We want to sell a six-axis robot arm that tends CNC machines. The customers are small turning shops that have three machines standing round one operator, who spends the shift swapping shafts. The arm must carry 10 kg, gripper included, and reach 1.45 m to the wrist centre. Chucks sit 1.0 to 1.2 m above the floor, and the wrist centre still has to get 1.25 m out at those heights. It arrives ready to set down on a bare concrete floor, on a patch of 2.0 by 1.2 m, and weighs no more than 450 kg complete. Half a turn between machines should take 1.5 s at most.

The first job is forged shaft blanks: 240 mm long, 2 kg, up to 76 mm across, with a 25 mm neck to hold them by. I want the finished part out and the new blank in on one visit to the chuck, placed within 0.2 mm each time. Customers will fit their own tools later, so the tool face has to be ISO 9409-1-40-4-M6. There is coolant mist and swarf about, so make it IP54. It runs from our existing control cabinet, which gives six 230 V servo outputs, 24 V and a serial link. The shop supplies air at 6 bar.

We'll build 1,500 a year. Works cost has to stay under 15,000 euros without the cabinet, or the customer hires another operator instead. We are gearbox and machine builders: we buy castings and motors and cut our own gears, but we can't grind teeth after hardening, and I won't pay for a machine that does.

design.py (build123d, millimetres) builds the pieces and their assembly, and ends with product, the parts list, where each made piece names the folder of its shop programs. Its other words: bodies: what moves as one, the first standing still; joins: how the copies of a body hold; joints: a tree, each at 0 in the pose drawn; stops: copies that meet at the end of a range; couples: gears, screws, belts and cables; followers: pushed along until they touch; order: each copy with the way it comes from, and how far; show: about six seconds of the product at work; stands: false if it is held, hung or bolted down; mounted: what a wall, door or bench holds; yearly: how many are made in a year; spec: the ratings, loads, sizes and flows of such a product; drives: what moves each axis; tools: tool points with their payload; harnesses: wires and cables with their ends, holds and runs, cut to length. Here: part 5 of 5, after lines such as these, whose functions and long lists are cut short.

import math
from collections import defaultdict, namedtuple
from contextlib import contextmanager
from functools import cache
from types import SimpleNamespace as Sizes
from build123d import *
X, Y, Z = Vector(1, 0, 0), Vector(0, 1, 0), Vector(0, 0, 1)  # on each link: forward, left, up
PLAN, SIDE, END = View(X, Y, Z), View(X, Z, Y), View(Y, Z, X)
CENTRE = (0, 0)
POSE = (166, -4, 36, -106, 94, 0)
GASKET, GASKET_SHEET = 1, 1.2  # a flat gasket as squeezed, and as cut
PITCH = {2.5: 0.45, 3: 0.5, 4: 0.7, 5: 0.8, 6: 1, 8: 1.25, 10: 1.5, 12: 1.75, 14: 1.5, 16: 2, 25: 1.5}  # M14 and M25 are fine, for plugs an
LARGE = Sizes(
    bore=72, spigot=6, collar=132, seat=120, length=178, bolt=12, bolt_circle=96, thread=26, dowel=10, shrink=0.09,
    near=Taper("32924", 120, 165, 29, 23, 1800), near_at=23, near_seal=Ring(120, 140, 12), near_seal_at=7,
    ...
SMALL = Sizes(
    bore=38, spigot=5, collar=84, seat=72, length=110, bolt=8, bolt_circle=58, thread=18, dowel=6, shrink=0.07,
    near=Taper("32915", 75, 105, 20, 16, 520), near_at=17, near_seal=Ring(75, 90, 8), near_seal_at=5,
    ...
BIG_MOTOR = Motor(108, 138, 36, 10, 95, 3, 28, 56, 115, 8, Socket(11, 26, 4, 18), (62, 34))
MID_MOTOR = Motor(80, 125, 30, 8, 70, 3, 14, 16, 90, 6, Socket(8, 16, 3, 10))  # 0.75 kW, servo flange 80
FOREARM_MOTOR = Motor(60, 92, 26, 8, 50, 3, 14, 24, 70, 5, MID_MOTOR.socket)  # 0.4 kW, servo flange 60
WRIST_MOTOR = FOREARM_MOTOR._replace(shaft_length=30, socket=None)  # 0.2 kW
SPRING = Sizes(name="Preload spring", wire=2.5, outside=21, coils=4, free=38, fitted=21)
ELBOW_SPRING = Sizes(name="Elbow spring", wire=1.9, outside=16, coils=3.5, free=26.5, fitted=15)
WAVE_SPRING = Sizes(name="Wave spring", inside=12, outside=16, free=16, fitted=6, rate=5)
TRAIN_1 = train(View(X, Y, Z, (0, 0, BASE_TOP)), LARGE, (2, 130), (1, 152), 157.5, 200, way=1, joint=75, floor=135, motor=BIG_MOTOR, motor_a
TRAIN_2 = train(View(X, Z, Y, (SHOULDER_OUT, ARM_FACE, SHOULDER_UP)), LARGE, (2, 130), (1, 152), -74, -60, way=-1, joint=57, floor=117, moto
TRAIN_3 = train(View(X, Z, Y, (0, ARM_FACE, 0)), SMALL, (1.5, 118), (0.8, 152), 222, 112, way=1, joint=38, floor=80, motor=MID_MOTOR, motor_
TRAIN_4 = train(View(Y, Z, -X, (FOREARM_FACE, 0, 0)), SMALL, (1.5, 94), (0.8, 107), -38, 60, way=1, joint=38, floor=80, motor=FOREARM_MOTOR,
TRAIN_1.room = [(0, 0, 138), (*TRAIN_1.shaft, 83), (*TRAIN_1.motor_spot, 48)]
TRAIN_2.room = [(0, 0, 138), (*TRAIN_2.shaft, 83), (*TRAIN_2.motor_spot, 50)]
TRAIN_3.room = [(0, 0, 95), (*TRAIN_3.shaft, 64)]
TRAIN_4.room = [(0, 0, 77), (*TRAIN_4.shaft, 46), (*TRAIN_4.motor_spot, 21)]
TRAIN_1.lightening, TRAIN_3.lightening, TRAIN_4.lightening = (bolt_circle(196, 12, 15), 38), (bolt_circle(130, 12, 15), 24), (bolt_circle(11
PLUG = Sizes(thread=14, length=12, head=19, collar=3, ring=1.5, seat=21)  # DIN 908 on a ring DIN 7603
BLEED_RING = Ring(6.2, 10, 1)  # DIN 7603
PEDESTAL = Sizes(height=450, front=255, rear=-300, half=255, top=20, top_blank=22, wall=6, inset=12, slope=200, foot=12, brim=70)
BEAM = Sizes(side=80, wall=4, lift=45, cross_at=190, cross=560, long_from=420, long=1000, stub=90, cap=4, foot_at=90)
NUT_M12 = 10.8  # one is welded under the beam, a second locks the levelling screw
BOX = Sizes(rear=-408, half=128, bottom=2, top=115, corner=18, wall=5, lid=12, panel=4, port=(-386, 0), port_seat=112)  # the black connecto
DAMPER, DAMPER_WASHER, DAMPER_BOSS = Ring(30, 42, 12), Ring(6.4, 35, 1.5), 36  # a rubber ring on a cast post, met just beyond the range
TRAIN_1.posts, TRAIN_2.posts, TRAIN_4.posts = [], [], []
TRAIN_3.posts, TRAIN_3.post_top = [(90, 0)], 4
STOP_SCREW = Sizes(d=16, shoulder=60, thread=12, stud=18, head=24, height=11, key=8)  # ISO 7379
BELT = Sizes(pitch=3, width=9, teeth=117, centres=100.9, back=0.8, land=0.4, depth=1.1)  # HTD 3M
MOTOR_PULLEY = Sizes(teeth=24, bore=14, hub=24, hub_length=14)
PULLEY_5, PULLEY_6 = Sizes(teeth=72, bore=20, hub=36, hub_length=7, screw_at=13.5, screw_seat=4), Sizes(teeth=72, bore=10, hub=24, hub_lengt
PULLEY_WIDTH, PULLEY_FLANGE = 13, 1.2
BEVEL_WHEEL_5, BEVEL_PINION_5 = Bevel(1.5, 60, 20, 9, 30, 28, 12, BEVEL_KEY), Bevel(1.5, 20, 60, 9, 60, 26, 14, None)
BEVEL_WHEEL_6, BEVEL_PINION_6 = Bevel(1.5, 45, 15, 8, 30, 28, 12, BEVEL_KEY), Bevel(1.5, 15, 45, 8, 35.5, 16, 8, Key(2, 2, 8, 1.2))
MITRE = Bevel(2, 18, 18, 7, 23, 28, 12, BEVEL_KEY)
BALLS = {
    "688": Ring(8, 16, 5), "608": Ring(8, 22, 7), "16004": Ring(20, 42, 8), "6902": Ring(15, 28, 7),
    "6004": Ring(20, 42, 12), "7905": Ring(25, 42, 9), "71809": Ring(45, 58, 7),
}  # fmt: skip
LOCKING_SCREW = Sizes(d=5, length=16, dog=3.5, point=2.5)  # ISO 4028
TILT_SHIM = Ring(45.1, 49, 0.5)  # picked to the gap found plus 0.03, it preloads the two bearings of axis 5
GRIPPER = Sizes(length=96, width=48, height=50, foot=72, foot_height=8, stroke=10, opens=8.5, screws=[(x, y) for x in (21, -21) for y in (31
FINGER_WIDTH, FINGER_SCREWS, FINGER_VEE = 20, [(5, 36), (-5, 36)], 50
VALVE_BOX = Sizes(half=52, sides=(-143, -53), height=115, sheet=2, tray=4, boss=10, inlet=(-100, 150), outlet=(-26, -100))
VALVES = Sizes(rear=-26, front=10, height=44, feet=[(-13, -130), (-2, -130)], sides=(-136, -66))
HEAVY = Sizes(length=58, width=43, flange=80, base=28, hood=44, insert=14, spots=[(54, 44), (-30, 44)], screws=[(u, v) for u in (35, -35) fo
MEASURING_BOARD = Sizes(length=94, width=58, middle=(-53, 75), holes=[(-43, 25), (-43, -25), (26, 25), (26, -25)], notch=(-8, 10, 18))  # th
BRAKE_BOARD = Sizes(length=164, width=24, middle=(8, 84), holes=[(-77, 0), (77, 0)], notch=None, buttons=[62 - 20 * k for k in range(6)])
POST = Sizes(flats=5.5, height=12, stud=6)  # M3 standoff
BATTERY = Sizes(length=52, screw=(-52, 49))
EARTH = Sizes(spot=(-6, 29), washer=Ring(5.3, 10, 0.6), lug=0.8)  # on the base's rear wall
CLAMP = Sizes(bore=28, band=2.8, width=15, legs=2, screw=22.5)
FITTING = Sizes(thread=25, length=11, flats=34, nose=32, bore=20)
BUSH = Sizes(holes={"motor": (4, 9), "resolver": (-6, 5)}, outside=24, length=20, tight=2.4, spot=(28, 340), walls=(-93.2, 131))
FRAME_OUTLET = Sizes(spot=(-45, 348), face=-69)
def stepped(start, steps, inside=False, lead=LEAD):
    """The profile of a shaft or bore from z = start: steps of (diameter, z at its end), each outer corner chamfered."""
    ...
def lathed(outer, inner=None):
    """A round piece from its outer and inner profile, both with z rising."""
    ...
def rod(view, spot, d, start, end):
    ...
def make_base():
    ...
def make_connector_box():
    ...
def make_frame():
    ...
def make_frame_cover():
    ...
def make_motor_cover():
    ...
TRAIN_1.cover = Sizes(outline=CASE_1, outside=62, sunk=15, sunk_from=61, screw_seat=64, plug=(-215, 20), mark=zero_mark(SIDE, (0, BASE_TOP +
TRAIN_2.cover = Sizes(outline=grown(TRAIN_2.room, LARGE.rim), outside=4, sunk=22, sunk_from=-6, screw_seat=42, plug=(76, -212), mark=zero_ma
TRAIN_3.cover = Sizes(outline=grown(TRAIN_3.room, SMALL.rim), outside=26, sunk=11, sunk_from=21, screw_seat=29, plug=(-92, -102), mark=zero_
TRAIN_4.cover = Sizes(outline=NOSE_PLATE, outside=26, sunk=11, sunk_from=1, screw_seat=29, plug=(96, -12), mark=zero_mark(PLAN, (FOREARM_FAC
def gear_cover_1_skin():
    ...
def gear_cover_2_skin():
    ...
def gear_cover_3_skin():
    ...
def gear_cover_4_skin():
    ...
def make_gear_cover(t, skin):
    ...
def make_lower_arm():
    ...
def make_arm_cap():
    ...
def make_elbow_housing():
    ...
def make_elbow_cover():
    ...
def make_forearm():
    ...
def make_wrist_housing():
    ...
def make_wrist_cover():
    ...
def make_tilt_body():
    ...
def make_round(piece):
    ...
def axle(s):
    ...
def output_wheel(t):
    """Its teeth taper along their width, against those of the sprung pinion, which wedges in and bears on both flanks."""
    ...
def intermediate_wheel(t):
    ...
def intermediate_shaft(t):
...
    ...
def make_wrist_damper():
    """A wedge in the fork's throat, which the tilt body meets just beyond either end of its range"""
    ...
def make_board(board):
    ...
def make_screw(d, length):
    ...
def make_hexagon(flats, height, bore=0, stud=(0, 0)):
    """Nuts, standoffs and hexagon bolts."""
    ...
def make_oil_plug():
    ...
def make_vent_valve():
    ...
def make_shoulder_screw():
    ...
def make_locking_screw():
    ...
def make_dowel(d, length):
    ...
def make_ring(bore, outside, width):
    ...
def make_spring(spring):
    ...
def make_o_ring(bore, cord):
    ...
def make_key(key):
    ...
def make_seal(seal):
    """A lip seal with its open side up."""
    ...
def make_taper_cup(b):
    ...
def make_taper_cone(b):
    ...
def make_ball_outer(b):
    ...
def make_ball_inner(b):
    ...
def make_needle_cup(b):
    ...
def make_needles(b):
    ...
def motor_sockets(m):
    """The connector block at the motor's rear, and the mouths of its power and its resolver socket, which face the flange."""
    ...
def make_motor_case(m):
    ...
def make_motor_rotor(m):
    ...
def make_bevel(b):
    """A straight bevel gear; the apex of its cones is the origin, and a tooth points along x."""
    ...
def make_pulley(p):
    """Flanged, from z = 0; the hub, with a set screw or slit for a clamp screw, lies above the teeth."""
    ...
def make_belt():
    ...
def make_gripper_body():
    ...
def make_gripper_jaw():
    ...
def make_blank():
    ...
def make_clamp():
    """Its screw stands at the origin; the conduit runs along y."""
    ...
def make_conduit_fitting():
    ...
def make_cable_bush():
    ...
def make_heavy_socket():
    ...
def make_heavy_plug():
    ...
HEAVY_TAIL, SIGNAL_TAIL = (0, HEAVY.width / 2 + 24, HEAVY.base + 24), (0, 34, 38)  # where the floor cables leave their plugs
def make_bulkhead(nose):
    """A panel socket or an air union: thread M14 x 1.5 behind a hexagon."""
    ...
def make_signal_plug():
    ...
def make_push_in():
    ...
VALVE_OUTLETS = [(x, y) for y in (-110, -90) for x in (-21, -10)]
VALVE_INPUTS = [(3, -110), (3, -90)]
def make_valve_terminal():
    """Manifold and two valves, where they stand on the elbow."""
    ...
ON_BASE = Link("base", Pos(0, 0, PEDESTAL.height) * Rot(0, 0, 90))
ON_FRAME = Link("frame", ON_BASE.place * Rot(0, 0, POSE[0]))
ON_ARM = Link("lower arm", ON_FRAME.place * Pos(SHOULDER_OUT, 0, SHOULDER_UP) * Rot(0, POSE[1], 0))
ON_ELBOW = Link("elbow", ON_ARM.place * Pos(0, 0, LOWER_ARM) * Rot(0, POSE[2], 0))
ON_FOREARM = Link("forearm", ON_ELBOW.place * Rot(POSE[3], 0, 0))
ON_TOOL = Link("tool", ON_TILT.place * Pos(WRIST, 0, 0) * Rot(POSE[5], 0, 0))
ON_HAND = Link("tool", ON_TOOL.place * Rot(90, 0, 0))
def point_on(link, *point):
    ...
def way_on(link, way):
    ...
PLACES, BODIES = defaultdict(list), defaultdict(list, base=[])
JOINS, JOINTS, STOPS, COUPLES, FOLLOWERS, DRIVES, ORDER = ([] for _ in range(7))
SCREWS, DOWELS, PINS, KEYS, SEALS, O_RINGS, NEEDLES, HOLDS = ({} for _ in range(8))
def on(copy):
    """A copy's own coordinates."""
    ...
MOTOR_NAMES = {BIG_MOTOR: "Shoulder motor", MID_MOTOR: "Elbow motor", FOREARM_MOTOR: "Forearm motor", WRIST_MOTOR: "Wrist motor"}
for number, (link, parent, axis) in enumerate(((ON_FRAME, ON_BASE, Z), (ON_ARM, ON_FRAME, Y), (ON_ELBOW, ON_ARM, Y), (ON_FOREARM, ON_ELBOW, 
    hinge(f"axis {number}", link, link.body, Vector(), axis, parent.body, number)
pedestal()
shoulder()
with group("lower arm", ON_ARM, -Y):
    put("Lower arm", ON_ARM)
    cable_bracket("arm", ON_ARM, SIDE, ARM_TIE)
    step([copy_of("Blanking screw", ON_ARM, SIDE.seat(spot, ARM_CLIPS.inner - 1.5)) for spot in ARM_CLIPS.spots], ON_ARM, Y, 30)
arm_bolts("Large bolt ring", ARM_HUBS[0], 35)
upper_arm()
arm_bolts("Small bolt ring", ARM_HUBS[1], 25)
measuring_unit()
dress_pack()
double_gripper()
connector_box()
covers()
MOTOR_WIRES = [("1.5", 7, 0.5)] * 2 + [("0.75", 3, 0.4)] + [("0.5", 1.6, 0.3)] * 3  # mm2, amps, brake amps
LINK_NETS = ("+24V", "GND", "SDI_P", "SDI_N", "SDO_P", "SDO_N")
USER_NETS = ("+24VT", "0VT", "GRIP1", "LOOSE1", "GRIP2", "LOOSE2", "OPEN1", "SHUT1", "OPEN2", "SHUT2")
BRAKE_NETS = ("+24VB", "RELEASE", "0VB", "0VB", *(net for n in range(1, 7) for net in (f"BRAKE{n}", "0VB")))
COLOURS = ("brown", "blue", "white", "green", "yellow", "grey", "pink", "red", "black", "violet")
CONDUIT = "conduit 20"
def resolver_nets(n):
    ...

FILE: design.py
def end(copy, by, at, out, row=None, **words):
    link = on(words.get("drawn", copy))
    return {"on": copy, "by": by, "at": point_on(link, *at), "out": way_on(link, out), **({"row": way_on(link, row)} if row else {}), **words}


def holds(*names):
    return {name: HOLDS[name] for name in names}


def led(link, *points):
    return [point_on(link, *point) for point in points]


def tied(*via):
    return {"via": list(via), "cover": "ties"}

def braided(*via):
    """Through a joint the wires lie loose in a braid, which takes the rubbing and lets each twist by itself."""
    return {"via": list(via), "cover": "braid"}


def cable(kind, start, finish, nets):
    return {"kind": kind, "from": start, "to": finish, "cores": [[net, str(k), str(k), colour, 0.1] for k, (net, colour) in enumerate(zip(nets, COLOURS), 1)]}


def resolver_pairs(n):
    """Each winding has a thin twisted pair in a spiral screen. On the board the exciter's screen shares the contact of its return, the other two share the seventh.

    Such pairs bear 1000 degrees of twist a metre, which the stretches in the hollow axles alone stay under.
    """
    start, before = ("shoulder resolvers", 7 * (n - 1)) if n < 3 else ("arm resolvers", 7 * (n - 3))
    cores = [[net, str(before + k), str(k), colour, 0.1] for k, (net, colour) in enumerate(zip(resolver_nets(n), COLOURS), 1)]
    screens = [["GND", str(before + here), str(there), "screen", 0] for here, there in ((2, 8), (7, 7), (7, 7))]
    return [{"kind": "2x0.08 PTFE screened robot cable", "d": 2, "from": start, "to": f"resolver {n}", "cores": [*cores[2 * k : 2 * k + 2], screen]} for k, screen in enumerate(screens)]


def shrunk(*via):
    """A glue-lined tube makes one round, oil-proof lead of the pairs."""
    return {"via": list(via), "cover": "shrink"}


def contacts(socket, count):
    return {str(k + 1): point_on(on(socket), k % 8 * 5 - 17.5, k // 8 * 6 - 9, -HEAVY.insert) for k in range(count)}


def robot_harness():
    # Their leads are long enough for the box to be drawn off and laid beside the base.
    ends = {
        "power": end("Heavy-duty socket-1", "solder", (0, 0, -HEAVY.insert), -Z, pins=contacts("Heavy-duty socket-1", 25)),
        "earth": end("Earth screw-1", "ring M5", (0, 0, -EARTH.lug), X, Z),
        "user": end("Heavy-duty socket-2", "solder", (0, 0, -HEAVY.insert), -Z, pins=contacts("Heavy-duty socket-2", 14)),
        "air": end("Air inlet-1", "fitting", (0, 0, -13), -Z),
        "brakes": {"board": "Brake release board-1", "ref": "J1"},
        "shoulder resolvers": {"board": "Measurement board-1", "ref": "J2"},
        "arm resolvers": {"board": "Measurement board-1", "ref": "J3"},
        "valves": end("Valve terminal-1", "Micro-Fit 2x6", (VALVES.front, -106, VALVE_BOX.inlet[1]), X, Z),
        "valve air": end("Valve terminal-1", "fitting", (VALVES.front, -94, VALVE_BOX.inlet[1]), X),
    }
    wires = [[net, f"user.{1 + k}", f"brakes.{1 + k}", f"0.34 mm2 flex {colour}", 2.3] for k, (net, colour) in enumerate(zip(BRAKE_NETS, ("red", "orange", "blue", "blue")))]
    wires.append(["PE", "power.25", "earth.1", "1.5 mm2 flex 600 V green-yellow"])
    wires += [[net, f"user.{4 + k}", f"valves.{k}", f"0.25 mm2 flex {colour}", 0.2] for k, (net, colour) in enumerate(zip(USER_NETS, COLOURS), 1)]
    cables = [{"kind": "PU hose 6x4", "d": 6, "from": "air", "to": "valve air"}]
    for n, (size, amps, brake_amps) in enumerate(MOTOR_WIRES, 1):
        case = next(drive["by"][0] for drive in DRIVES if drive["joint"] == f"axis {n}")
        motor = (BIG_MOTOR, BIG_MOTOR, MID_MOTOR, *[WRIST_MOTOR] * 3)[n - 1]
        plugs = ("M17 6", "M12 8") if motor is BIG_MOTOR else ("Mini-Fit 2x3", "Micro-Fit 2x4")
        for name, plug, spot in zip(("motor", "resolver"), plugs, motor_sockets(motor)[1:]):
            ends[f"{name} {n}"] = end(case, plug, (*spot, motor.length), -Z, Y, keyed="by its label and the length of its branch", fitted_in_place=motor is BIG_MOTOR)
        lead = f"jacket {n}" if motor is BIG_MOTOR else f"motor {n}"
        for k, (net, colour) in enumerate(((f"U{n}", "brown"), (f"V{n}", "black"), (f"W{n}", "grey"), ("PE", "green-yellow")), 1):
            wires.append([net, f"power.{4 * n - 4 + k}", f"{lead}.{k}", f"{size} mm2 flex 600 V {colour}", amps * (net != "PE")])
        wires += [[BRAKE_NETS[2 * n + 1 + k], f"brakes.{2 * n + 2 + k}", f"{lead}.{4 + k}", f"0.34 mm2 flex {colour}", brake_amps] for k, colour in ((1, "red"), (2, "blue"))]
        if motor is BIG_MOTOR:  # its wires go on in an oil-proof jacket, which begins inside the frame
            bush = on(f"Cable bush-{n}")
            ends[lead] = {"by": "strip", "body": bush.body, "at": point_on(bush, BUSH.holes["motor"][0], 0, -2 * BUSH.length), "along": way_on(bush, Z)}
            cores = [[net, str(k), str(k), "{2} {0} {1}".format(*wire.split()[:2], wire.split()[-1]), load] for k, (net, _, _, wire, load) in enumerate(wires[-6:], 1)]
            cables.append({"kind": "6x1.5 robot cable 600 V", "d": BUSH.holes["motor"][1], "from": lead, "to": f"motor {n}", "cores": cores})
        cables += resolver_pairs(n)
    runs = [
        tied("power", 310, *led(ON_BASE, (-350, 75, 45), (-315, 88, 72), (-265, 88, 82), (-228, 85, 60)), "base"),
        ["power", 260, "earth"],
        tied("brakes", 330, *led(ON_BASE, (-355, -60, 60), (-350, -10, 90), (-355, 60, 90), (-305, 55, 80)), "base"),
        tied("user", 320, *led(ON_BASE, (-350, -10, 30), (-305, 36, 30), (-265, 75, 28), (-225, 85, 35)), "base"),
        ["air", 350, *led(ON_BASE, (-355, -30, 68), (-305, 36, 52), (-262, 85, 45), (-222, 90, 45)), "base"],
        ["shoulder resolvers", 125, *led(ON_BASE, (-295, 36, 70)), "base"],
        ["arm resolvers", 115, *led(ON_BASE, (-295, 36, 55)), "base"],
        braided("base", 555, *led(ON_BASE, (-80, 12, 40), (-8, 0, 100), (0, 0, 290)), "frame"),
        tied("frame", 195, *led(ON_FRAME, (25, 45, 410), (-5, 45, 365)), "jacket 1"),
        ["jacket 1", 30, "motor bush 1", 99, "motor 1"],
        shrunk("frame", 240, *led(ON_FRAME, (25, 55, 415), (-5, 60, 365)), "resolver bush 1", 113, "resolver 1"),
        tied("frame", 165, *led(ON_FRAME, (50, 25, 405), (50, 36, 360)), "jacket 2"),
        ["jacket 2", 30, "motor bush 2", 125, "motor 2"],
        shrunk("frame", 215, *led(ON_FRAME, (50, 40, 410), (60, 45, 355)), "resolver bush 2", 160, "resolver 2"),
        tied("frame", 315, *led(ON_FRAME, (15, 55, 420), (-35, 45, 365), (FRAME_OUTLET.spot[0], -20, FRAME_OUTLET.spot[1])), "outlet"),
        {"via": ["outlet", 690, *led(ON_FRAME, (-20, -200, 320), (100, -255, 340), (170, -265, 500)), "arm low", 166, "arm high", 900, *led(ON_ELBOW, (130, -255, -110), (260, -235, -20), (270, -170, 120), (180, -110, 155)), "valve inlet"], "cover": CONDUIT},
        ["valve inlet", 57, "valves"],
        ["valve inlet", 66, "valve air"],
        braided("frame", 810, *led(ON_FRAME, (70, 70, 440), (135, 70, 480), (150, 10, 486)), *led(ON_ARM, (0, -150, 5), (0, -196, 80)), "arm"),
        braided("arm", 590, *led(ON_ARM, (-5, -205, 630), (0, -165, 696)), *led(ON_ELBOW, (0, -45, 2)), "elbow"),
        tied("elbow", 190, *led(ON_ELBOW, (-35, 75, 75), (-70, 35, 65)), "motor 3"),
        ["elbow", 205, *led(ON_ELBOW, (-30, 80, 75), (-62, 35, 75), (-90, 15, 55)), "resolver 3"],
        tied("elbow", 120, *led(ON_ELBOW, (25, 80, 65)), "motor 4"),
        ["elbow", 230, *led(ON_ELBOW, (15, 70, 75), (45, 90, 55)), "resolver 4"],
        tied("elbow", 265, *led(ON_ELBOW, (-35, 75, 55), (-42, 45, 5), (-5, 5, -40)), "motor 5"),
        ["elbow", 265, *led(ON_ELBOW, (-35, 75, 55), (-42, 45, 5), (0, 10, -35)), "resolver 5"],
        tied("elbow", 225, *led(ON_ELBOW, (-35, 75, 55), (-42, 48, 10), (-10, 45, -30)), "motor 6"),
        ["elbow", 300, *led(ON_ELBOW, (-35, 75, 55), (-40, 45, 15), (5, 40, -22)), "resolver 6"],
    ]
    held = holds("base", "frame", "arm", "elbow", "outlet", "arm low", "arm high", "valve inlet", *(f"{name} bush {n}" for name in BUSH.holes for n in (1, 2)))
    return {"name": "Robot harness", "after": "Shaft blank-1", "ends": ends, "holds": held, "runs": runs, "wires": wires, "cables": cables}


def gripper_lines():
    ends, runs, cables, top = {}, [], [], VALVE_FLOOR + VALVES.height
    for n, length, way in ((1, 150, led(ON_HAND, (CARRIER_AT + 109, 40, 15))), (2, 140, led(ON_HAND, (CARRIER_AT + 76, 70, -18)))):
        ends[f"input {n}"] = end("Valve terminal-1", "Micro-Fit 2x2", (*VALVE_INPUTS[n - 1], top), Z, Y, keyed="by its label")
        ends[f"switches {n}"] = end(f"Gripper body-{n}", "lead", (GRIPPER.width / 2, 0, 28), X, Y, pitch=1)
        cables.append(cable("4x0.14 robot cable", f"input {n}", f"switches {n}", (*USER_NETS[:2], f"OPEN{n}", f"SHUT{n}")))
        runs += [[f"input {n}", 96, "valve outlet"], ["gripper", length, *way, f"switches {n}"]]
        for k in (2 * n - 1, 2 * n):
            ends[f"valve port {k}"] = end("Valve terminal-1", "fitting", (*VALVE_OUTLETS[k - 1], top), Z)
            ends[f"gripper port {k}"] = end(f"Push-in fitting-{k}", "fitting", (0, 0, 16), Z)
            cables.append({"kind": "PU hose 4x2.5", "d": 4, "from": f"valve port {k}", "to": f"gripper port {k}"})
            runs += [[f"valve port {k}", 96, "valve outlet"], ["gripper", length, *way, f"gripper port {k}"]]
    over_elbow = led(ON_ELBOW, (-10, -90, 345), (70, -50, 320))
    round_forearm = led(ON_ELBOW, (280, 95, 205), (265, 165, 90), (235, 170, -30), (295, 125, -55))
    over_wrist = led(ON_FOREARM, (405, -135, 45), (440, -225, -10), (445, -270, -90), (460, -230, -180))
    runs.append({"via": ["valve outlet", 360, *over_elbow, "bar", 750, *round_forearm, "forearm", 1060, *over_wrist, *led(ON_HAND, (CARRIER_AT - 46, 90, 80)), "gripper"], "cover": CONDUIT})
    return {"name": "Gripper lines", "after": "Shaft blank-1", "ends": ends, "holds": holds("valve outlet", "bar", "forearm", "gripper"), "runs": runs, "cables": cables}


def floor_cables():
    ends = {name: end(f"Heavy-duty socket-{k}", "heavy-duty", HEAVY_TAIL, Y, drawn=f"Heavy-duty plug-{k}", amps=20, keyed="by coding pins") for k, name in enumerate(("power", "user"), 1)}
    ends["signal"] = end("Signal socket-1", "M12 8", SIGNAL_TAIL, Y, drawn="Signal plug-1")
    cables = [{"kind": kind, "d": d, "from": name, "to": "cabinet", "amps": amps} for name, kind, d, amps in zip(ends, ("motor cable", "control cable", "signal cable"), (16, 11, 6), (7, 0.2, 0.1))]
    ends["cabinet"] = {"by": "open", "at": point_on(ON_BASE, -760, 0, 16 - PEDESTAL.height), "out": way_on(ON_BASE, X)}
    sleeve = {"at": point_on(ON_BASE, -470, 0, -215), "along": way_on(ON_BASE, -Z)}
    runs = [["power", 230, "sleeve"], ["user", 225, "sleeve"], ["signal", 245, "sleeve"], {"via": ["sleeve", 390, "cabinet"], "cover": "sleeve"}]
    return {"name": "Floor cables", "ends": ends, "holds": {"sleeve": sleeve}, "runs": runs, "cables": cables}


SIGNAL_LINK = {
    "name": "Signal link",
    "after": "Shaft blank-1",
    "ends": {"socket": end("Signal socket-1", "lead", (0, 0, -13), -Z, X, pitch=1.6), "board": {"board": "Measurement board-1", "ref": "J1"}},
    "runs": [{"via": ["socket", 240, "board"], "cover": "twisted"}],
    "wires": [[net, f"socket.{k + 1}", f"board.{k + 1}", f"AWG24 {COLOURS[k]}", 0.1] for k, net in enumerate(LINK_NETS)],
}
BATTERY_LEAD = {
    "name": "Battery lead",
    "after": "Shaft blank-1",
    "ends": {"battery": end("Battery pack-1", "lead", (0, 0, 0), -Z, X, pitch=2), "board": {"board": "Measurement board-1", "ref": "J4"}},
    "runs": [["battery", 65, "board"]],
    "wires": [["VBAT", "battery.1", "board.1", "AWG26 red", 0.01], ["GND", "battery.2", "board.2", "AWG26 black", 0.01]],
}


def placed(name, piece):
    return [place * piece for place in PLACES[name]]


if __name__ == "__main__":
    assembly = Compound(children=[
        *placed("Pedestal foot", make_plate(PEDESTAL_FOOT)),  # Pedestal foot
        *placed("Pedestal side", make_plate(PEDESTAL_SIDE)),  # Pedestal side
        *placed("Pedestal front", make_plate(PEDESTAL_FRONT)),  # Pedestal front
        *placed("Pedestal apron", make_plate(PEDESTAL_APRON)),  # Pedestal apron
        *placed("Pedestal top", make_plate(PEDESTAL_TOP)),  # Pedestal top
        *placed("Cross beam", make_beam(BEAM.cross, foot=True)),  # Cross beam
        *placed("Long beam", make_beam(BEAM.long, foot=True)),  # Long beam
        *placed("Beam stub", make_beam(BEAM.stub)),  # Beam stub
        *placed("Beam cap", make_plate(BEAM_CAP)),  # Beam cap
        *placed("Guide sleeve", make_round(GUIDE_SLEEVE)),  # Guide sleeve
        *placed("Base", make_base()),  # Base
        *placed("Stop dog", make_plate(stop_dog())),  # Stop dog
        *placed("Stop pin", make_round(STOP_PIN_BAR)),  # Stop pin
        *placed("Buffer", make_plate(BUFFER_BLOCK)),  # Buffer
        *placed("Base hatch", make_plate(BASE_HATCH)),  # Base hatch
        *placed("Hatch gasket", make_plate(HATCH_GASKET)),  # Hatch gasket
        *placed("Connector box", make_connector_box()),  # Connector box
        *placed("Connector box gasket", make_plate(BOX_GASKET)),  # Connector box gasket
        *placed("Frame", make_frame()),  # Frame
        *placed("Frame cover", make_frame_cover()),  # Frame cover
        *placed("Frame gasket", make_plate(FRAME_GASKET)),  # Frame gasket
        *placed("Motor cover", make_motor_cover()),  # Motor cover
        *placed("Gear cover 1", make_gear_cover(TRAIN_1, gear_cover_1_skin())),  # Gear cover 1
        *placed("Gear cover 2", make_gear_cover(TRAIN_2, gear_cover_2_skin())),  # Gear cover 2
        *placed("Gear cover 3", make_gear_cover(TRAIN_3, gear_cover_3_skin())),  # Gear cover 3
        *placed("Gear cover 4", make_gear_cover(TRAIN_4, gear_cover_4_skin())),  # Gear cover 4
        *placed("Large axle", make_round(axle(LARGE))),  # Large axle
        *placed("Small axle", make_round(axle(SMALL))),  # Small axle
        *placed("Shoulder output wheel", make_round(output_wheel(TRAIN_1))),  # Shoulder output wheel
        *placed("Elbow output wheel", make_round(output_wheel(TRAIN_3))),  # Elbow output wheel
        *placed("Forearm output wheel", make_round(output_wheel(TRAIN_4))),  # Forearm output wheel
        *placed("Shoulder intermediate wheel", make_round(intermediate_wheel(TRAIN_1))),  # Shoulder intermediate wheel
        *placed("Elbow intermediate wheel", make_round(intermediate_wheel(TRAIN_3))),  # Elbow intermediate wheel
        *placed("Forearm intermediate wheel", make_round(intermediate_wheel(TRAIN_4))),  # Forearm intermediate wheel
        *placed("Large intermediate shaft", make_round(intermediate_shaft(TRAIN_1))),  # Large intermediate shaft
        *placed("Small intermediate shaft", make_round(intermediate_shaft(TRAIN_3))),  # Small intermediate shaft
        *placed("Large motor pinion", make_round(motor_pinion(TRAIN_1))),  # Large motor pinion
        *placed("Small motor pinion", make_round(motor_pinion(TRAIN_3))),  # Small motor pinion
        *placed("Thrust pad", make_round(thrust_pad(LARGE))),  # Thrust pad
        *placed("Small thrust pad", make_round(thrust_pad(SMALL))),  # Small thrust pad
        *placed("Preload spring", make_spring(SPRING)),  # Preload spring
        *placed("Elbow spring", make_spring(ELBOW_SPRING)),  # Elbow spring
        *placed("Large shim", make_ring(*cup_shim(LARGE))),  # Large shim
        *placed("Small shim", make_ring(*cup_shim(SMALL))),  # Small shim
        *placed("Tilt shim", make_ring(*TILT_SHIM)),  # Tilt shim
        *placed("Cross shaft shim", make_ring(*CROSS_SHIM)),  # Cross shaft shim
        *placed("Roll shim", make_ring(*ROLL_SHIM)),  # Roll shim
        *placed("Flange shim", make_ring(*FLANGE_SHIM)),  # Flange shim
        *placed("Lower arm", make_lower_arm()),  # Lower arm
        *placed("Arm cap", make_arm_cap()),  # Arm cap
        *placed("Arm port cover", make_plate(ARM_PORT_COVER)),  # Arm port cover
        *placed("Arm port gasket", make_plate(ARM_PORT_GASKET)),  # Arm port gasket
        *placed("Damper", make_ring(*DAMPER)),  # Damper
        *placed("Large bolt ring", make_plate(bolt_ring(LARGE))),  # Large bolt ring
        *placed("Small bolt ring", make_plate(bolt_ring(SMALL))),  # Small bolt ring
        *placed("Elbow housing", make_elbow_housing()),  # Elbow housing
        *placed("Elbow cover", make_elbow_cover()),  # Elbow cover
        *placed("Motor bracket", make_folded(MOTOR_BRACKET)),  # Motor bracket
        *placed("Forearm", make_forearm()),  # Forearm
        *placed("Outer wrist shaft", make_round(OUTER_SHAFT)),  # Outer wrist shaft
        *placed("Inner wrist shaft", make_round(INNER_SHAFT)),  # Inner wrist shaft
        *placed("Thrust washer", make_round(THRUST_WASHER)),  # Thrust washer
        *placed("Seal carrier", make_round(SEAL_CARRIER)),  # Seal carrier
        *placed("Wrist housing", make_wrist_housing()),  # Wrist housing
        *placed("Wrist cover", make_wrist_cover()),  # Wrist cover
        *placed("Tilt body", make_tilt_body()),  # Tilt body
        *placed("Cross shaft", make_round(CROSS_PINION_SHAFT)),  # Cross shaft
        *placed("Idler wheel", make_round(IDLER_WHEEL)),  # Idler wheel
        *placed("Idler pin", make_idler_pin()),  # Idler pin
        *placed("Idler bush", make_round(IDLER_BUSH)),  # Idler bush
        *placed("Tilt wheel", make_round(TILT_WHEEL)),  # Tilt wheel
        *placed("Roll wheel", make_round(ROLL_WHEEL)),  # Roll wheel
        *placed("Trunnion", make_round(TRUNNION)),  # Trunnion
        *placed("Roll spacer", make_round(ROLL_SPACER)),  # Roll spacer
        *placed("Flange spacer", make_round(FLANGE_SPACER)),  # Flange spacer
        *placed("Gear washer", make_round(plain(GEAR_WASHER))),  # Gear washer
        *placed("Bearing cartridge", make_round(BEARING_CARTRIDGE)),  # Bearing cartridge
        *placed("Tool flange", make_round(FLANGE_SHAFT)),  # Tool flange
        *placed("Gripper adapter", make_round(GRIPPER_ADAPTER)),  # Gripper adapter
        *placed("Gripper arm", make_round(GRIPPER_TUBE)),  # Gripper arm
        *placed("Gripper carrier", make_gripper_carrier()),  # Gripper carrier
        *placed("Finger", make_finger()),  # Finger
        *placed("Elbow gasket", make_elbow_gasket()),  # Elbow gasket
        *placed("Nose gasket", make_nose_gasket()),  # Nose gasket
        *placed("Wrist damper", make_wrist_damper()),  # Wrist damper
        *placed("Connector panel", make_plate(CONNECTOR_PANEL)),  # Connector panel
        *placed("Panel gasket", make_plate(PANEL_GASKET)),  # Panel gasket
        *placed("Button guard", make_plate(BUTTON_GUARD)),  # Button guard
        *placed("Measurement board", make_board(MEASURING_BOARD)),  # Measurement board
        *placed("Brake release board", make_board(BRAKE_BOARD)),  # Brake release board
        *placed("Cable bracket", make_folded(CABLE_BRACKET)),  # Cable bracket
        *placed("Valve tray", make_valve_tray()),  # Valve tray
        *placed("Valve lid", make_plate(VALVE_LID)),  # Valve lid
        *placed("Valve gasket", make_plate(VALVE_GASKET)),  # Valve gasket
        *placed("Conduit bar", make_plate(CONDUIT_BAR)),  # Conduit bar
        *placed("Forearm bracket", make_folded(FOREARM_BRACKET)),  # Forearm bracket
        *placed("Levelling screw", make_hexagon(18, 7.5, stud=(12, 60))),  # Levelling screw
        *placed("Oil plug", make_oil_plug()),  # Oil plug
        *placed("Vent valve", make_vent_valve()),  # Vent valve
        *placed("Sealing ring", make_ring(*BLEED_RING)),  # Sealing ring
        *placed("Shoulder screw", make_shoulder_screw()),  # Shoulder screw
        *placed("Wave spring", make_ring(WAVE_SPRING.inside, WAVE_SPRING.outside, WAVE_SPRING.fitted)),  # Wave spring
        *placed("Thin nut M8", make_hexagon(13, 4, bore=8)),  # Thin nut M8
        *placed("Nut M5", make_hexagon(8, 4.7, bore=5)),  # Nut M5
        *placed("Set screw", rod(PLAN, CENTRE, 4, -5, 0)),  # Set screw
        *placed("Locking screw", make_locking_screw()),  # Locking screw
        *placed("Damper washer", make_ring(*DAMPER_WASHER)),  # Damper washer
        *placed("Earth screw", make_screw(5, 10)),  # Earth screw
        *placed("Earth washer", make_ring(*EARTH.washer)),  # Earth washer
        *placed("Mitre gear", make_bevel(MITRE)),  # Mitre gear
        *placed("Bevel pinion 5", make_bevel(BEVEL_PINION_5)),  # Bevel pinion 5
        *placed("Bevel pinion 6", make_bevel(BEVEL_PINION_6)),  # Bevel pinion 6
        *placed("Bevel wheel 5", make_bevel(BEVEL_WHEEL_5)),  # Bevel wheel 5
        *placed("Bevel wheel 6", make_bevel(BEVEL_WHEEL_6)),  # Bevel wheel 6
        *placed("Pulley 5", make_pulley(PULLEY_5)),  # Pulley 5
        *placed("Pulley 6", make_pulley(PULLEY_6)),  # Pulley 6
        *placed("Motor pulley", make_pulley(MOTOR_PULLEY)),  # Motor pulley
        *placed("Timing belt", make_belt()),  # Timing belt
        *placed("Gripper body", make_gripper_body()),  # Gripper body
        *placed("Gripper jaw", make_gripper_jaw()),  # Gripper jaw
        *placed("Shaft blank", make_blank()),  # Shaft blank
        *placed("Nut M6", make_hexagon(10, 5.2, bore=6)),  # Nut M6
        *placed("Nut M12", make_hexagon(18, NUT_M12, bore=12)),  # Nut M12
        *placed("Blanking screw", rod(PLAN, CENTRE, 6, -6, 0)),  # Blanking screw
        *placed("Locknut M14", make_hexagon(17, 4, bore=14)),  # Locknut M14
        *placed("Locknut M25", make_hexagon(30, 5, bore=25)),  # Locknut M25
        *placed("Standoff M3x12", make_hexagon(POST.flats, POST.height, 3, (3, POST.stud))),  # Standoff M3x12
        *placed("Standoff M6x15", make_hexagon(10, 15, 6, (6, 9))),  # Standoff M6x15
        *placed("Standoff M6x60", make_hexagon(10, 60, 6, (6, 9))),  # Standoff M6x60
        *placed("Spacer M3x12", make_hexagon(POST.flats, POST.height, bore=3)),  # Spacer M3x12
        *placed("Conduit clamp", make_clamp()),  # Conduit clamp
        *placed("Conduit fitting", make_conduit_fitting()),  # Conduit fitting
        *placed("Cable bush", make_cable_bush()),  # Cable bush
        *placed("Heavy-duty socket", make_heavy_socket()),  # Heavy-duty socket
        *placed("Heavy-duty plug", make_heavy_plug()),  # Heavy-duty plug
        *placed("Signal socket", make_bulkhead(12)),  # Signal socket
        *placed("Signal plug", make_signal_plug()),  # Signal plug
        *placed("Air inlet", make_bulkhead(13)),  # Air inlet
        *placed("Push-in fitting", make_push_in()),  # Push-in fitting
        *placed("Brake button", lathed(stepped(0, [(12, POST.height - GASKET), (8, POST.height + BOX.panel + 1)], lead=0.5))),  # Brake button
        *placed("Battery pack", make_dowel(CLAMP.bore, BATTERY.length)),  # Battery pack
        *placed("Valve terminal", make_valve_terminal()),  # Valve terminal
        *placed("Shoulder motor case", make_motor_case(BIG_MOTOR)),  # Shoulder motor case

        *placed("Shoulder motor rotor", make_motor_rotor(BIG_MOTOR)),  # Shoulder motor rotor
        *placed("Elbow motor case", make_motor_case(MID_MOTOR)),  # Elbow motor case
        *placed("Elbow motor rotor", make_motor_rotor(MID_MOTOR)),  # Elbow motor rotor
        *placed("Forearm motor case", make_motor_case(FOREARM_MOTOR)),  # Forearm motor case
        *placed("Forearm motor rotor", make_motor_rotor(FOREARM_MOTOR)),  # Forearm motor rotor
        *placed("Wrist motor case", make_motor_case(WRIST_MOTOR)),  # Wrist motor case
        *placed("Wrist motor rotor", make_motor_rotor(WRIST_MOTOR)),  # Wrist motor rotor
        *placed("Screw M8x25", make_screw(8, 25)),  # Screw M8x25
        *placed("Screw M8x20", make_screw(8, 20)),  # Screw M8x20
        *placed("Screw M8x30", make_screw(8, 30)),  # Screw M8x30
        *placed("Screw M6x12", make_screw(6, 12)),  # Screw M6x12
        *placed("Screw M12x40", make_screw(12, 40)),  # Screw M12x40
        *placed("Screw M6x20", make_screw(6, 20)),  # Screw M6x20
        *placed("Screw M5x10", make_screw(5, 10)),  # Screw M5x10
        *placed("Screw M16x55", make_screw(16, 55)),  # Screw M16x55
        *placed("Screw M6x8", make_screw(6, 8)),  # Screw M6x8
        *placed("Screw M12x35", make_screw(12, 35)),  # Screw M12x35
        *placed("Screw M5x16", make_screw(5, 16)),  # Screw M5x16
        *placed("Screw M6x16", make_screw(6, 16)),  # Screw M6x16
        *placed("Screw M4x16", make_screw(4, 16)),  # Screw M4x16
        *placed("Screw M4x10", make_screw(4, 10)),  # Screw M4x10
        *placed("Screw M5x30", make_screw(5, 30)),  # Screw M5x30
        *placed("Screw M4x12", make_screw(4, 12)),  # Screw M4x12
        *placed("Screw M6x25", make_screw(6, 25)),  # Screw M6x25
        *placed("Screw M5x20", make_screw(5, 20)),  # Screw M5x20
        *placed("Screw M3x6", make_screw(3, 6)),  # Screw M3x6
        *placed("Screw M8x16", make_screw(8, 16)),  # Screw M8x16
        *placed("Screw M6x35", make_screw(6, 35)),  # Screw M6x35
        *placed("Screw M4x8", make_screw(4, 8)),  # Screw M4x8
        *placed("Screw M3x12", make_screw(3, 12)),  # Screw M3x12
        *placed("Screw M3x16", make_screw(3, 16)),  # Screw M3x16
        *placed("Screw M6x100", make_screw(6, 100)),  # Screw M6x100
        *placed("Screw M5x12", make_screw(5, 12)),  # Screw M5x12
        *placed("Dowel 10x20", make_dowel(10, 20)),  # Dowel 10x20
        *placed("Dowel 8x16", make_dowel(8, 16)),  # Dowel 8x16
        *placed("Dowel 6x12", make_dowel(6, 12)),  # Dowel 6x12
        *placed("Dowel 6x16", make_dowel(6, 16)),  # Dowel 6x16
        *placed("Dowel 4x8", make_dowel(4, 8)),  # Dowel 4x8
        *placed("Dowel 4x10", make_dowel(4, 10)),  # Dowel 4x10
        *placed("Spring pin 4x28", make_dowel(4, 28)),  # Spring pin 4x28
        *placed("Spring pin 3x14", make_dowel(3, 14)),  # Spring pin 3x14
        *placed("O-ring 91x2", make_o_ring(*O_RINGS["O-ring 91x2"])),  # O-ring 91x2
        *placed("O-ring 46x2", make_o_ring(*O_RINGS["O-ring 46x2"])),  # O-ring 46x2
        *placed("O-ring 66x2", make_o_ring(*O_RINGS["O-ring 66x2"])),  # O-ring 66x2
        *placed("O-ring 119x3", make_o_ring(*O_RINGS["O-ring 119x3"])),  # O-ring 119x3
        *placed("O-ring 14x1.5", make_o_ring(*O_RINGS["O-ring 14x1.5"])),  # O-ring 14x1.5
        *placed("Key 6x14", make_key(KEYS["Key 6x14"])),  # Key 6x14
        *placed("Key 12x28", make_key(KEYS["Key 12x28"])),  # Key 12x28
        *placed("Key 5x10", make_key(KEYS["Key 5x10"])),  # Key 5x10
        *placed("Key 8x20", make_key(KEYS["Key 8x20"])),  # Key 8x20
        *placed("Key 4x8", make_key(KEYS["Key 4x8"])),  # Key 4x8
        *placed("Key 2x8", make_key(KEYS["Key 2x8"])),  # Key 2x8
        *placed("Key 3x10", make_key(KEYS["Key 3x10"])),  # Key 3x10
        *placed("Seal 110x130", make_seal(SEALS["Seal 110x130"])),  # Seal 110x130
        *placed("Seal 120x140", make_seal(SEALS["Seal 120x140"])),  # Seal 120x140
        *placed("Seal 65x80", make_seal(SEALS["Seal 65x80"])),  # Seal 65x80
        *placed("Seal 75x90", make_seal(SEALS["Seal 75x90"])),  # Seal 75x90
        *placed("Seal 45x52", make_seal(SEALS["Seal 45x52"])),  # Seal 45x52
        *placed("Seal 24x35", make_seal(SEALS["Seal 24x35"])),  # Seal 24x35
        *placed("Seal 10x14", make_seal(SEALS["Seal 10x14"])),  # Seal 10x14
        *placed("Seal 30x42", make_seal(SEALS["Seal 30x42"])),  # Seal 30x42
        *placed("Needle bearing 20 outer", make_needle_cup(NEEDLES["Needle bearing 20"])),  # Needle bearing 20 outer
        *placed("Needle bearing 20 inner", make_needles(NEEDLES["Needle bearing 20"])),  # Needle bearing 20 inner
        *placed("Needle bearing 15 outer", make_needle_cup(NEEDLES["Needle bearing 15"])),  # Needle bearing 15 outer
        *placed("Needle bearing 15 inner", make_needles(NEEDLES["Needle bearing 15"])),  # Needle bearing 15 inner
        *placed("Needle bearing 10 outer", make_needle_cup(NEEDLES["Needle bearing 10"])),  # Needle bearing 10 outer
        *placed("Needle bearing 10 inner", make_needles(NEEDLES["Needle bearing 10"])),  # Needle bearing 10 inner
        *placed("Bearing 688 outer", make_ball_outer(BALLS["688"])),  # Bearing 688 outer
        *placed("Bearing 688 inner", make_ball_inner(BALLS["688"])),  # Bearing 688 inner
        *placed("Bearing 608 outer", make_ball_outer(BALLS["608"])),  # Bearing 608 outer
        *placed("Bearing 608 inner", make_ball_inner(BALLS["608"])),  # Bearing 608 inner
        *placed("Bearing 16004 outer", make_ball_outer(BALLS["16004"])),  # Bearing 16004 outer
        *placed("Bearing 16004 inner", make_ball_inner(BALLS["16004"])),  # Bearing 16004 inner
        *placed("Bearing 6902 outer", make_ball_outer(BALLS["6902"])),  # Bearing 6902 outer
        *placed("Bearing 6902 inner", make_ball_inner(BALLS["6902"])),  # Bearing 6902 inner
        *placed("Bearing 6004 outer", make_ball_outer(BALLS["6004"])),  # Bearing 6004 outer
        *placed("Bearing 6004 inner", make_ball_inner(BALLS["6004"])),  # Bearing 6004 inner
        *placed("Bearing 7905 outer", make_ball_outer(BALLS["7905"])),  # Bearing 7905 outer
        *placed("Bearing 7905 inner", make_ball_inner(BALLS["7905"])),  # Bearing 7905 inner
        *placed("Bearing 71809 outer", make_ball_outer(BALLS["71809"])),  # Bearing 71809 outer
        *placed("Bearing 71809 inner", make_ball_inner(BALLS["71809"])),  # Bearing 71809 inner
        *placed("Taper bearing 32924 outer", make_taper_cup(LARGE.near)),  # Taper bearing 32924 outer
        *placed("Taper bearing 32924 inner", make_taper_cone(LARGE.near)),  # Taper bearing 32924 inner
        *placed("Taper bearing 32922 outer", make_taper_cup(LARGE.far)),  # Taper bearing 32922 outer
        *placed("Taper bearing 32922 inner", make_taper_cone(LARGE.far)),  # Taper bearing 32922 inner
        *placed("Taper bearing 32915 outer", make_taper_cup(SMALL.near)),  # Taper bearing 32915 outer
        *placed("Taper bearing 32915 inner", make_taper_cone(SMALL.near)),  # Taper bearing 32915 inner
        *placed("Taper bearing 32913 outer", make_taper_cup(SMALL.far)),  # Taper bearing 32913 outer
        *placed("Taper bearing 32913 inner", make_taper_cone(SMALL.far)),  # Taper bearing 32913 inner
    ])  # fmt: skip

IRON, CAST_LIGHT, LIGHT, BRONZE = "ductile iron", "aluminium A356", "aluminium 6061-T6", "phosphor bronze"
MILD, SHEET, TOUGH, CASE, NBR = "mild steel S235", "steel DC01", "alloy steel 42CrMo4", "case-hardening steel 16MnCr5", "rubber NBR"
ORANGE, PALE, RUBBER = "#e2581c paint", "#d9d6cf paint", "black rubber"
BRIGHT, BLACKENED, ZINC, ANODISED = "steel", "blackened steel", "zinc steel", "black anodised"
BRASS, NICKEL, PLASTIC = "brass C360", "nickel", "black plastic"
MADE = {
    "Pedestal foot": (MILD, PALE),
    "Pedestal side": (MILD, PALE),
    "Pedestal front": (MILD, PALE),
    "Pedestal apron": (MILD, PALE),
    "Pedestal top": (MILD, PALE),
    "Cross beam": (MILD, PALE),
    "Long beam": (MILD, PALE),
    "Beam stub": (MILD, PALE),
    "Beam cap": (MILD, PALE),
    "Guide sleeve": (TOUGH, BLACKENED),
    "Base": (IRON, ORANGE),
    "Stop dog": ("wear steel 450 HB", BLACKENED),
    "Stop pin": (TOUGH, ORANGE),
    "Buffer": ("TPU", "#d8a858 plastic"),
    "Base hatch": (SHEET, ZINC),
    "Hatch gasket": (NBR, RUBBER),
    "Connector box": (CAST_LIGHT, "black paint"),
    "Connector box gasket": (NBR, RUBBER),
    "Frame": (IRON, ORANGE),
    "Frame cover": (CAST_LIGHT, ORANGE),
    "Frame gasket": (NBR, RUBBER),
    "Motor cover": ("aluminium A380", ORANGE),
    "Gear cover 1": (CAST_LIGHT, ORANGE),
    "Gear cover 2": (CAST_LIGHT, ORANGE),
    "Gear cover 3": (CAST_LIGHT, ORANGE),
    "Gear cover 4": (CAST_LIGHT, ORANGE),
    "Large axle": (TOUGH, BRIGHT),
    "Small axle": (TOUGH, BRIGHT),
    "Shoulder output wheel": (CASE, BRIGHT),
    "Elbow output wheel": (CASE, BRIGHT),
    "Forearm output wheel": (CASE, BRIGHT),
    "Shoulder intermediate wheel": (CASE, BRIGHT),
    "Elbow intermediate wheel": (CASE, BRIGHT),
    "Forearm intermediate wheel": (CASE, BRIGHT),
    "Large intermediate shaft": (CASE, BRIGHT),
    "Small intermediate shaft": (CASE, BRIGHT),
    "Large motor pinion": (CASE, BRIGHT),
    "Small motor pinion": (CASE, BRIGHT),
    "Thrust pad": (BRONZE, "bronze"),
    "Small thrust pad": (BRONZE, "bronze"),
    "Preload spring": ("spring steel", BLACKENED),
    "Elbow spring": ("spring steel", BLACKENED),
    **{f"{kind} shim": ("spring steel", BRIGHT) for kind in ("Large", "Small", "Tilt", "Cross shaft", "Roll", "Flange")},
    "Lower arm": (CAST_LIGHT, ORANGE),
    "Arm cap": ("PC-ABS", "#e2581c plastic"),
    "Arm port cover": (SHEET, ORANGE),
    "Arm port gasket": (NBR, RUBBER),
    "Damper": (NBR, RUBBER),
    "Large bolt ring": ("wear steel 450 HB", BLACKENED),
    "Small bolt ring": ("wear steel 450 HB", BLACKENED),
    "Elbow housing": (CAST_LIGHT, ORANGE),
    "Elbow cover": (CAST_LIGHT, ORANGE),
    "Motor bracket": (MILD, ZINC),
    "Forearm": (IRON, ORANGE),
    "Outer wrist shaft": (TOUGH, BRIGHT),
    "Inner wrist shaft": ("hardened shaft steel", BRIGHT),
    "Thrust washer": (BRONZE, "bronze"),
    "Seal carrier": (LIGHT, "aluminium"),
    "Wrist housing": (CAST_LIGHT, ORANGE),
    "Wrist cover": (CAST_LIGHT, ORANGE),
    "Tilt body": (IRON, ORANGE),
    "Cross shaft": (CASE, BRIGHT),
    "Idler wheel": (CASE, BRIGHT),
    "Idler pin": (TOUGH, BRIGHT),
    "Idler bush": (TOUGH, BLACKENED),
    "Tilt wheel": (CASE, BRIGHT),
    "Roll wheel": (CASE, BRIGHT),
    "Trunnion": (TOUGH, BRIGHT),
    "Roll spacer": (TOUGH, BRIGHT),
    "Flange spacer": (TOUGH, BRIGHT),
    "Gear washer": (TOUGH, BRIGHT),
    "Bearing cartridge": (TOUGH, BLACKENED),
    "Tool flange": (TOUGH, NICKEL),
    "Gripper adapter": (LIGHT, ANODISED),
    "Gripper arm": (LIGHT, ANODISED),
    "Gripper carrier": (LIGHT, ANODISED),
    "Finger": (TOUGH, NICKEL),
    "Elbow gasket": (NBR, RUBBER),
    "Nose gasket": (NBR, RUBBER),
    "Wrist damper": (NBR, RUBBER),
    "Connector panel": (SHEET, "black paint"),
    "Panel gasket": (NBR, RUBBER),
    "Button guard": (LIGHT, ANODISED),
    "Measurement board": ("FR4", "green plastic"),
    "Brake release board": ("FR4", "green plastic"),
    "Cable bracket": (SHEET, ZINC),
    "Valve tray": ("aluminium 6063-T6", "white paint"),
    "Valve lid": (SHEET, "white paint"),
    "Valve gasket": (NBR, RUBBER),
    "Conduit bar": (LIGHT, "dark grey paint"),
    "Forearm bracket": (SHEET, ZINC),
}


def bought(text, grams, material="steel C45", finish=BRIGHT, **words):
    return {"bought": text, "material": material, "finish": finish, "grams": grams, **words}


def thread(male, d, start, end):
    return {"male": male, "d": d, "pitch": PITCH[d], "from": start, "to": end}


def standoff(d, height, stud, grams):
    threads = [thread(True, d, [0, 0, 0], [0, 0, -stud]), thread(False, d, [0, 0, height], [0, 0, max(height - 2.5 * d, 2)])]
    return bought(f"hexagon pillar M{d}, {height} long, with stud", grams, BRASS, NICKEL, threads=threads)


PIECES = {name: {"folder": name.lower().replace(" ", "_"), "material": material, "finish": finish} for name, (material, finish) in MADE.items()}
PIECES |= {name: {"bought": f"ISO4762 M{d}x{length}", "finish": BLACKENED} for name, (d, length) in SCREWS.items()}
PIECES |= {name: {"bought": f"ISO2338 {d}x{length}"} for name, (d, length) in DOWELS.items()}
PIECES |= {name: bought(f"coiled spring pin ISO8750 {d} x {length}", round(d * d * length * 0.004, 1), "spring steel") for name, (d, length) in PINS.items()}
PIECES |= {name: {"bought": f"ORING {bore:.0f}x{cord}", "material": NBR, "finish": RUBBER} for name, (bore, cord) in O_RINGS.items()}
PIECES |= {name: bought(f"parallel key DIN6885 A {k.width} x {k.height} x {k.length}", round(k.width * k.height * k.length * 0.007, 1)) for name, k in KEYS.items()}
PIECES |= {name: bought(f"rotary shaft seal {s.bore} x {s.outside} x {s.width}, FKM", round((s.outside**2 - s.bore**2) * s.width / 700, 1), "rubber FKM", RUBBER) for name, s in SEALS.items()}
for ring, share in (("outer", 0.3), ("inner", 0.7)):
    for b in (LARGE.near, LARGE.far, SMALL.near, SMALL.far):
        PIECES[f"Taper bearing {b.name} {ring}"] = bought(f"taper roller bearing {b.name}, {b.bore} x {b.outside} x {b.width}", share * b.grams, "bearing steel 100Cr6")
    for name, b in NEEDLES.items():
        PIECES[f"{name} {ring}"] = bought(f"needle roller bearing with cage, bore {b.bore}, outside {b.outside}, width {b.width}", round(b.bore * b.width / 34, 1), "bearing steel 100Cr6")
    for name, b in BALLS.items():
        angular = bought(f"angular contact ball bearing {name}, {b.bore} x {b.outside} x {b.width}", 20, "bearing steel 100Cr6")
        PIECES[f"Bearing {name} {ring}"] = angular if name.startswith("7") else {"bought": f"BEARING {name}"}
    PIECES[f"Bearing 16004 {ring}"] = bought("deep groove ball bearing 16004 C3, {} x {} x {}".format(*IDLER_BEARING), round(50 * (1 - share)), "bearing steel 100Cr6")
MOTOR_RATINGS = [("2 kW, 6.5 N m, 16 peak", 7500), ("0.75 kW, 2.4 N m, 6.4 peak", 3200), ("0.4 kW, 1.1 N m, 2.9 peak", 1500), ("0.2 kW, 0.64 N m, 1.9 peak, brake torque 0.64", 1300)]
for motor, (rating, grams) in zip(MOTOR_NAMES, MOTOR_RATINGS):
    text = f"AC servo motor 230 V {rating}, with resolver, shaft seal and 24 V spring brake"
    PIECES[f"{MOTOR_NAMES[motor]} case"] = bought(text, 0.75 * grams, finish=ORANGE if motor is BIG_MOTOR else "black paint")
    PIECES[f"{MOTOR_NAMES[motor]} rotor"] = bought(text, 0.25 * grams)
for name, b, grams in (("Mitre gear", MITRE, 45), ("Bevel pinion 5", BEVEL_PINION_5, 65), ("Bevel pinion 6", BEVEL_PINION_6, 18), ("Bevel wheel 5", BEVEL_WHEEL_5, 220), ("Bevel wheel 6", BEVEL_WHEEL_6, 155)):
    PIECES[name] = bought(f"stock bevel gear, module {b.module}, {b.teeth} teeth, hardened and lapped, bore {b.bore}" + " with keyway" * bool(b.key), grams, CASE)
for name, p, grams in (("Pulley 5", PULLEY_5, 120), ("Pulley 6", PULLEY_6, 128), ("Motor pulley", MOTOR_PULLEY, 19)):
    middle = PULLEY_WIDTH + p.hub_length / 2
    tap = thread(False, 3, [p.screw_at, -0.5, middle], [p.screw_at, -10, middle]) if p is PULLEY_5 else thread(False, 4, [0, p.hub / 2, middle], [0, p.bore / 2, middle])
    PIECES[name] = bought(f"timing pulley HTD 3M, {p.teeth} teeth, 9 mm belt, bore {p.bore}" + ", with clamping hub" * (p is PULLEY_5), grams, LIGHT, "aluminium", threads=[tap])
HEAVY_TEXT = "heavy-duty connector set, size 6 B, modular insert with 8 poles of 20 A, 16 of 10 A and earth, 400 V: panel socket, locking lever and hood"
BULKHEAD_THREAD = thread(True, 14, [0, 0, 0], [0, 0, -13])
VALVE_THREADS = [thread(False, 4, [*spot, VALVE_FLOOR], [*spot, VALVE_FLOOR + 8]) for spot in VALVES.feet]
GRIPPER_TEXT = f"pneumatic two-jaw parallel gripper with double-acting cylinder, {GRIPPER.stroke} mm a jaw, 660 N at 6 bar, with a spring that keeps the grip and two position switches"
PIECES |= {
    "Timing belt": bought(f"timing belt HTD 3M, {BELT.width} wide, endless, {BELT.teeth * BELT.pitch} long", 7, "rubber", RUBBER, flexible=True),
    "Levelling screw": {"bought": "ISO4017 M12x60"},
    **{f"Nut M{d}": {"bought": f"ISO4032 M{d}"} for d in (5, 6, 12)},
    "Blanking screw": {"bought": "ISO4026 M6x6"},
    "Locknut M14": bought("hexagon locknut M14x1.5", 3, BRASS, NICKEL, threads=[thread(False, 14, [0, 0, 0], [0, 0, 4])]),
    "Locknut M25": bought("hexagon locknut M25x1.5", 12, BRASS, NICKEL, threads=[thread(False, 25, [0, 0, 0], [0, 0, 5])]),
    "Standoff M3x12": standoff(3, POST.height, POST.stud, 2.4),
    "Standoff M6x15": standoff(6, 15, 9, 10),
    "Standoff M6x60": standoff(6, 60, 9, 42),
    "Spacer M3x12": bought("hexagon pillar M3, 12 long, tapped through", 2, BRASS, NICKEL, threads=[thread(False, 3, [0, 0, 0], [0, 0, POST.height])]),
    "Conduit clamp": bought("rubber-lined band clamp for 28 mm conduit, one M6 screw", 20, finish=BLACKENED),
    "Conduit fitting": bought("straight fitting M25x1.5 for corrugated conduit of 28 mm", 19, "PA6", PLASTIC, threads=[thread(True, 25, [0, 0, 0], [0, 0, -FITTING.length])]),
    "Cable bush": bought("slit sealing grommet 24 mm, IP65, for two cables of 9 and 5 mm", 11, "rubber", RUBBER),
    "Heavy-duty socket": bought(HEAVY_TEXT, 190, "aluminium A380", PLASTIC),
    "Heavy-duty plug": bought(HEAVY_TEXT, 240, "aluminium A380", "grey paint"),
    "Signal socket": bought("round panel socket M12, 8 poles, 30 V 2 A", 22, BRASS, NICKEL, threads=[BULKHEAD_THREAD, {**thread(True, 12, [0, 0, 4], [0, 0, 14]), "pitch": 1}]),
    "Signal plug": bought("round angled plug M12, 8 poles, 30 V 2 A", 30, "PA6", PLASTIC, threads=[{**thread(False, 12, [0, 0, 4], [0, 0, 15]), "pitch": 1}]),
    "Air inlet": bought("push-in bulkhead union for 6 mm hose, 10 bar", 22, BRASS, NICKEL, threads=[BULKHEAD_THREAD]),
    "Push-in fitting": bought("straight push-in union M5 for 4 mm hose", 5, BRASS, NICKEL, threads=[thread(True, 5, [0, 0, 0], [0, 0, -4])]),
    "Brake button": bought("sealed push button for boards, momentary, 24 V 2 A", 3, "PA6", PLASTIC),
    "Battery pack": bought("lithium battery pack 3.6 V 8.5 Ah, not rechargeable, with fuse and leads", 60, "PVC", "blue plastic"),
    "Valve terminal": bought("valve terminal with two bistable 5/2 solenoid valves, four coils of 24 V 1 W, silencer and two sensor inputs", 260, LIGHT, "aluminium", threads=VALVE_THREADS),
    "Set screw": {"bought": "ISO4026 M4x5"},
    "Locking screw": bought("set screw with dog point ISO4028 M5x16", 2, finish=BLACKENED, threads=[thread(True, LOCKING_SCREW.d, [0, 0, 0], [0, 0, LOCKING_SCREW.point - LOCKING_SCREW.length])]),
    "Shoulder screw": bought("shoulder screw ISO7379 16 x 60, M12", 145, finish=BLACKENED, threads=[thread(True, STOP_SCREW.thread, [0, 0, 0], [0, 0, -STOP_SCREW.stud])]),
    "Sealing ring": bought("copper sealing ring DIN7603 A 6 x 10", 0.4, "copper", "copper"),
    "Wave spring": bought(f"multi-turn wave spring {WAVE_SPRING.outside} x {WAVE_SPRING.inside}, free length {WAVE_SPRING.free}, {WAVE_SPRING.rate} N/mm", 1, "spring steel"),
    "Thin nut M8": {"bought": "ISO4035 M8"},
    "Damper washer": bought("large washer {} x {} x {}".format(*DAMPER_WASHER), 11, finish=ZINC),
    "Earth screw": {"bought": "ISO4762 M5x10", "finish": ZINC},
    "Earth washer": bought("toothed lock washer DIN6798 A 5.3", 0.3, "spring steel", ZINC),
    "Oil plug": bought("screw plug DIN908 M14x1.5 with sealing ring", 16, finish=ZINC, threads=[thread(True, PLUG.thread, [0, 0, 0], [0, 0, PLUG.ring - PLUG.length])]),
    "Vent valve": bought("gearbox vent valve M14x1.5 with sealing ring and dust cap, opens at 0.2 bar", 26, BRASS, NICKEL, threads=[thread(True, PLUG.thread, [0, 0, 0], [0, 0, PLUG.ring - PLUG.length])]),
    "Gripper body": bought(GRIPPER_TEXT, 560, LIGHT, "aluminium", threads=[thread(False, 5, [GRIPPER.width / 2, *port], [GRIPPER.width / 2 - 6, *port]) for port in GRIPPER.ports]),
    "Gripper jaw": bought(GRIPPER_TEXT, 125, threads=[thread(False, 4, [*spot, GRIPPER.height + 10], [*spot, GRIPPER.height + 2]) for spot in FINGER_SCREWS]),
    "Shaft blank": bought("forged shaft blank, the work that it carries", 1950, prop=True),
}


def stance(seconds, *angles, jaws=0):
    move = {f"axis {n}": angle - drawn for n, (angle, drawn) in enumerate(zip(angles, POSE), 1)}
    return {"move": move | {"jaw 2a": jaws, "jaw 2b": jaws}, "seconds": seconds}


SHOW = [
    stance(1.3, 80, -5, 30, 0, 60, 90, jaws=GRIPPER.opens),
    stance(0.9, 80, 42, -18, -90, 90, 0, jaws=GRIPPER.opens),
    stance(0.4, 80, 42, -18, -90, 90, 0),
    stance(0.8, 80, 30, -14, -90, 90, 180),
    stance(0.5, 80, 42, -18, -90, 90, 180),
    stance(0.8, 80, -10, 35, 0, 65, 90),
    stance(0.9, -20, 25, 5, 0, 60, 0, jaws=GRIPPER.opens),
    stance(1.4, *POSE),
]

product = {
    "name": "Six-axis machine-tending robot, 10 kg at 1.45 m",
    "yearly": 1500,
    "pieces": PIECES,
    "bodies": BODIES,
    "joins": JOINS,
    "joints": JOINTS,
    "stops": STOPS,
    "couples": COUPLES,
    "followers": FOLLOWERS,
    "drives": DRIVES,
    "tools": [{"on": "Tool flange-1", "at": point_on(ON_TOOL, 0, 0, 0), "payload_kg": 10}],
    "harnesses": [robot_harness(), SIGNAL_LINK, BATTERY_LEAD, gripper_lines(), floor_cables()],
    "order": ORDER,
    "show": SHOW,
    "spec": {"grams": 376000, "ip": 54, "volts": 230, "watts": 610, "mates": [["Tool flange-1", "PCD 40"]]},  # 250 kg of robot, and 126 of pedestal, gripper and work
    "stands": False,
    "mounted": ["Pedestal foot-1"],
}
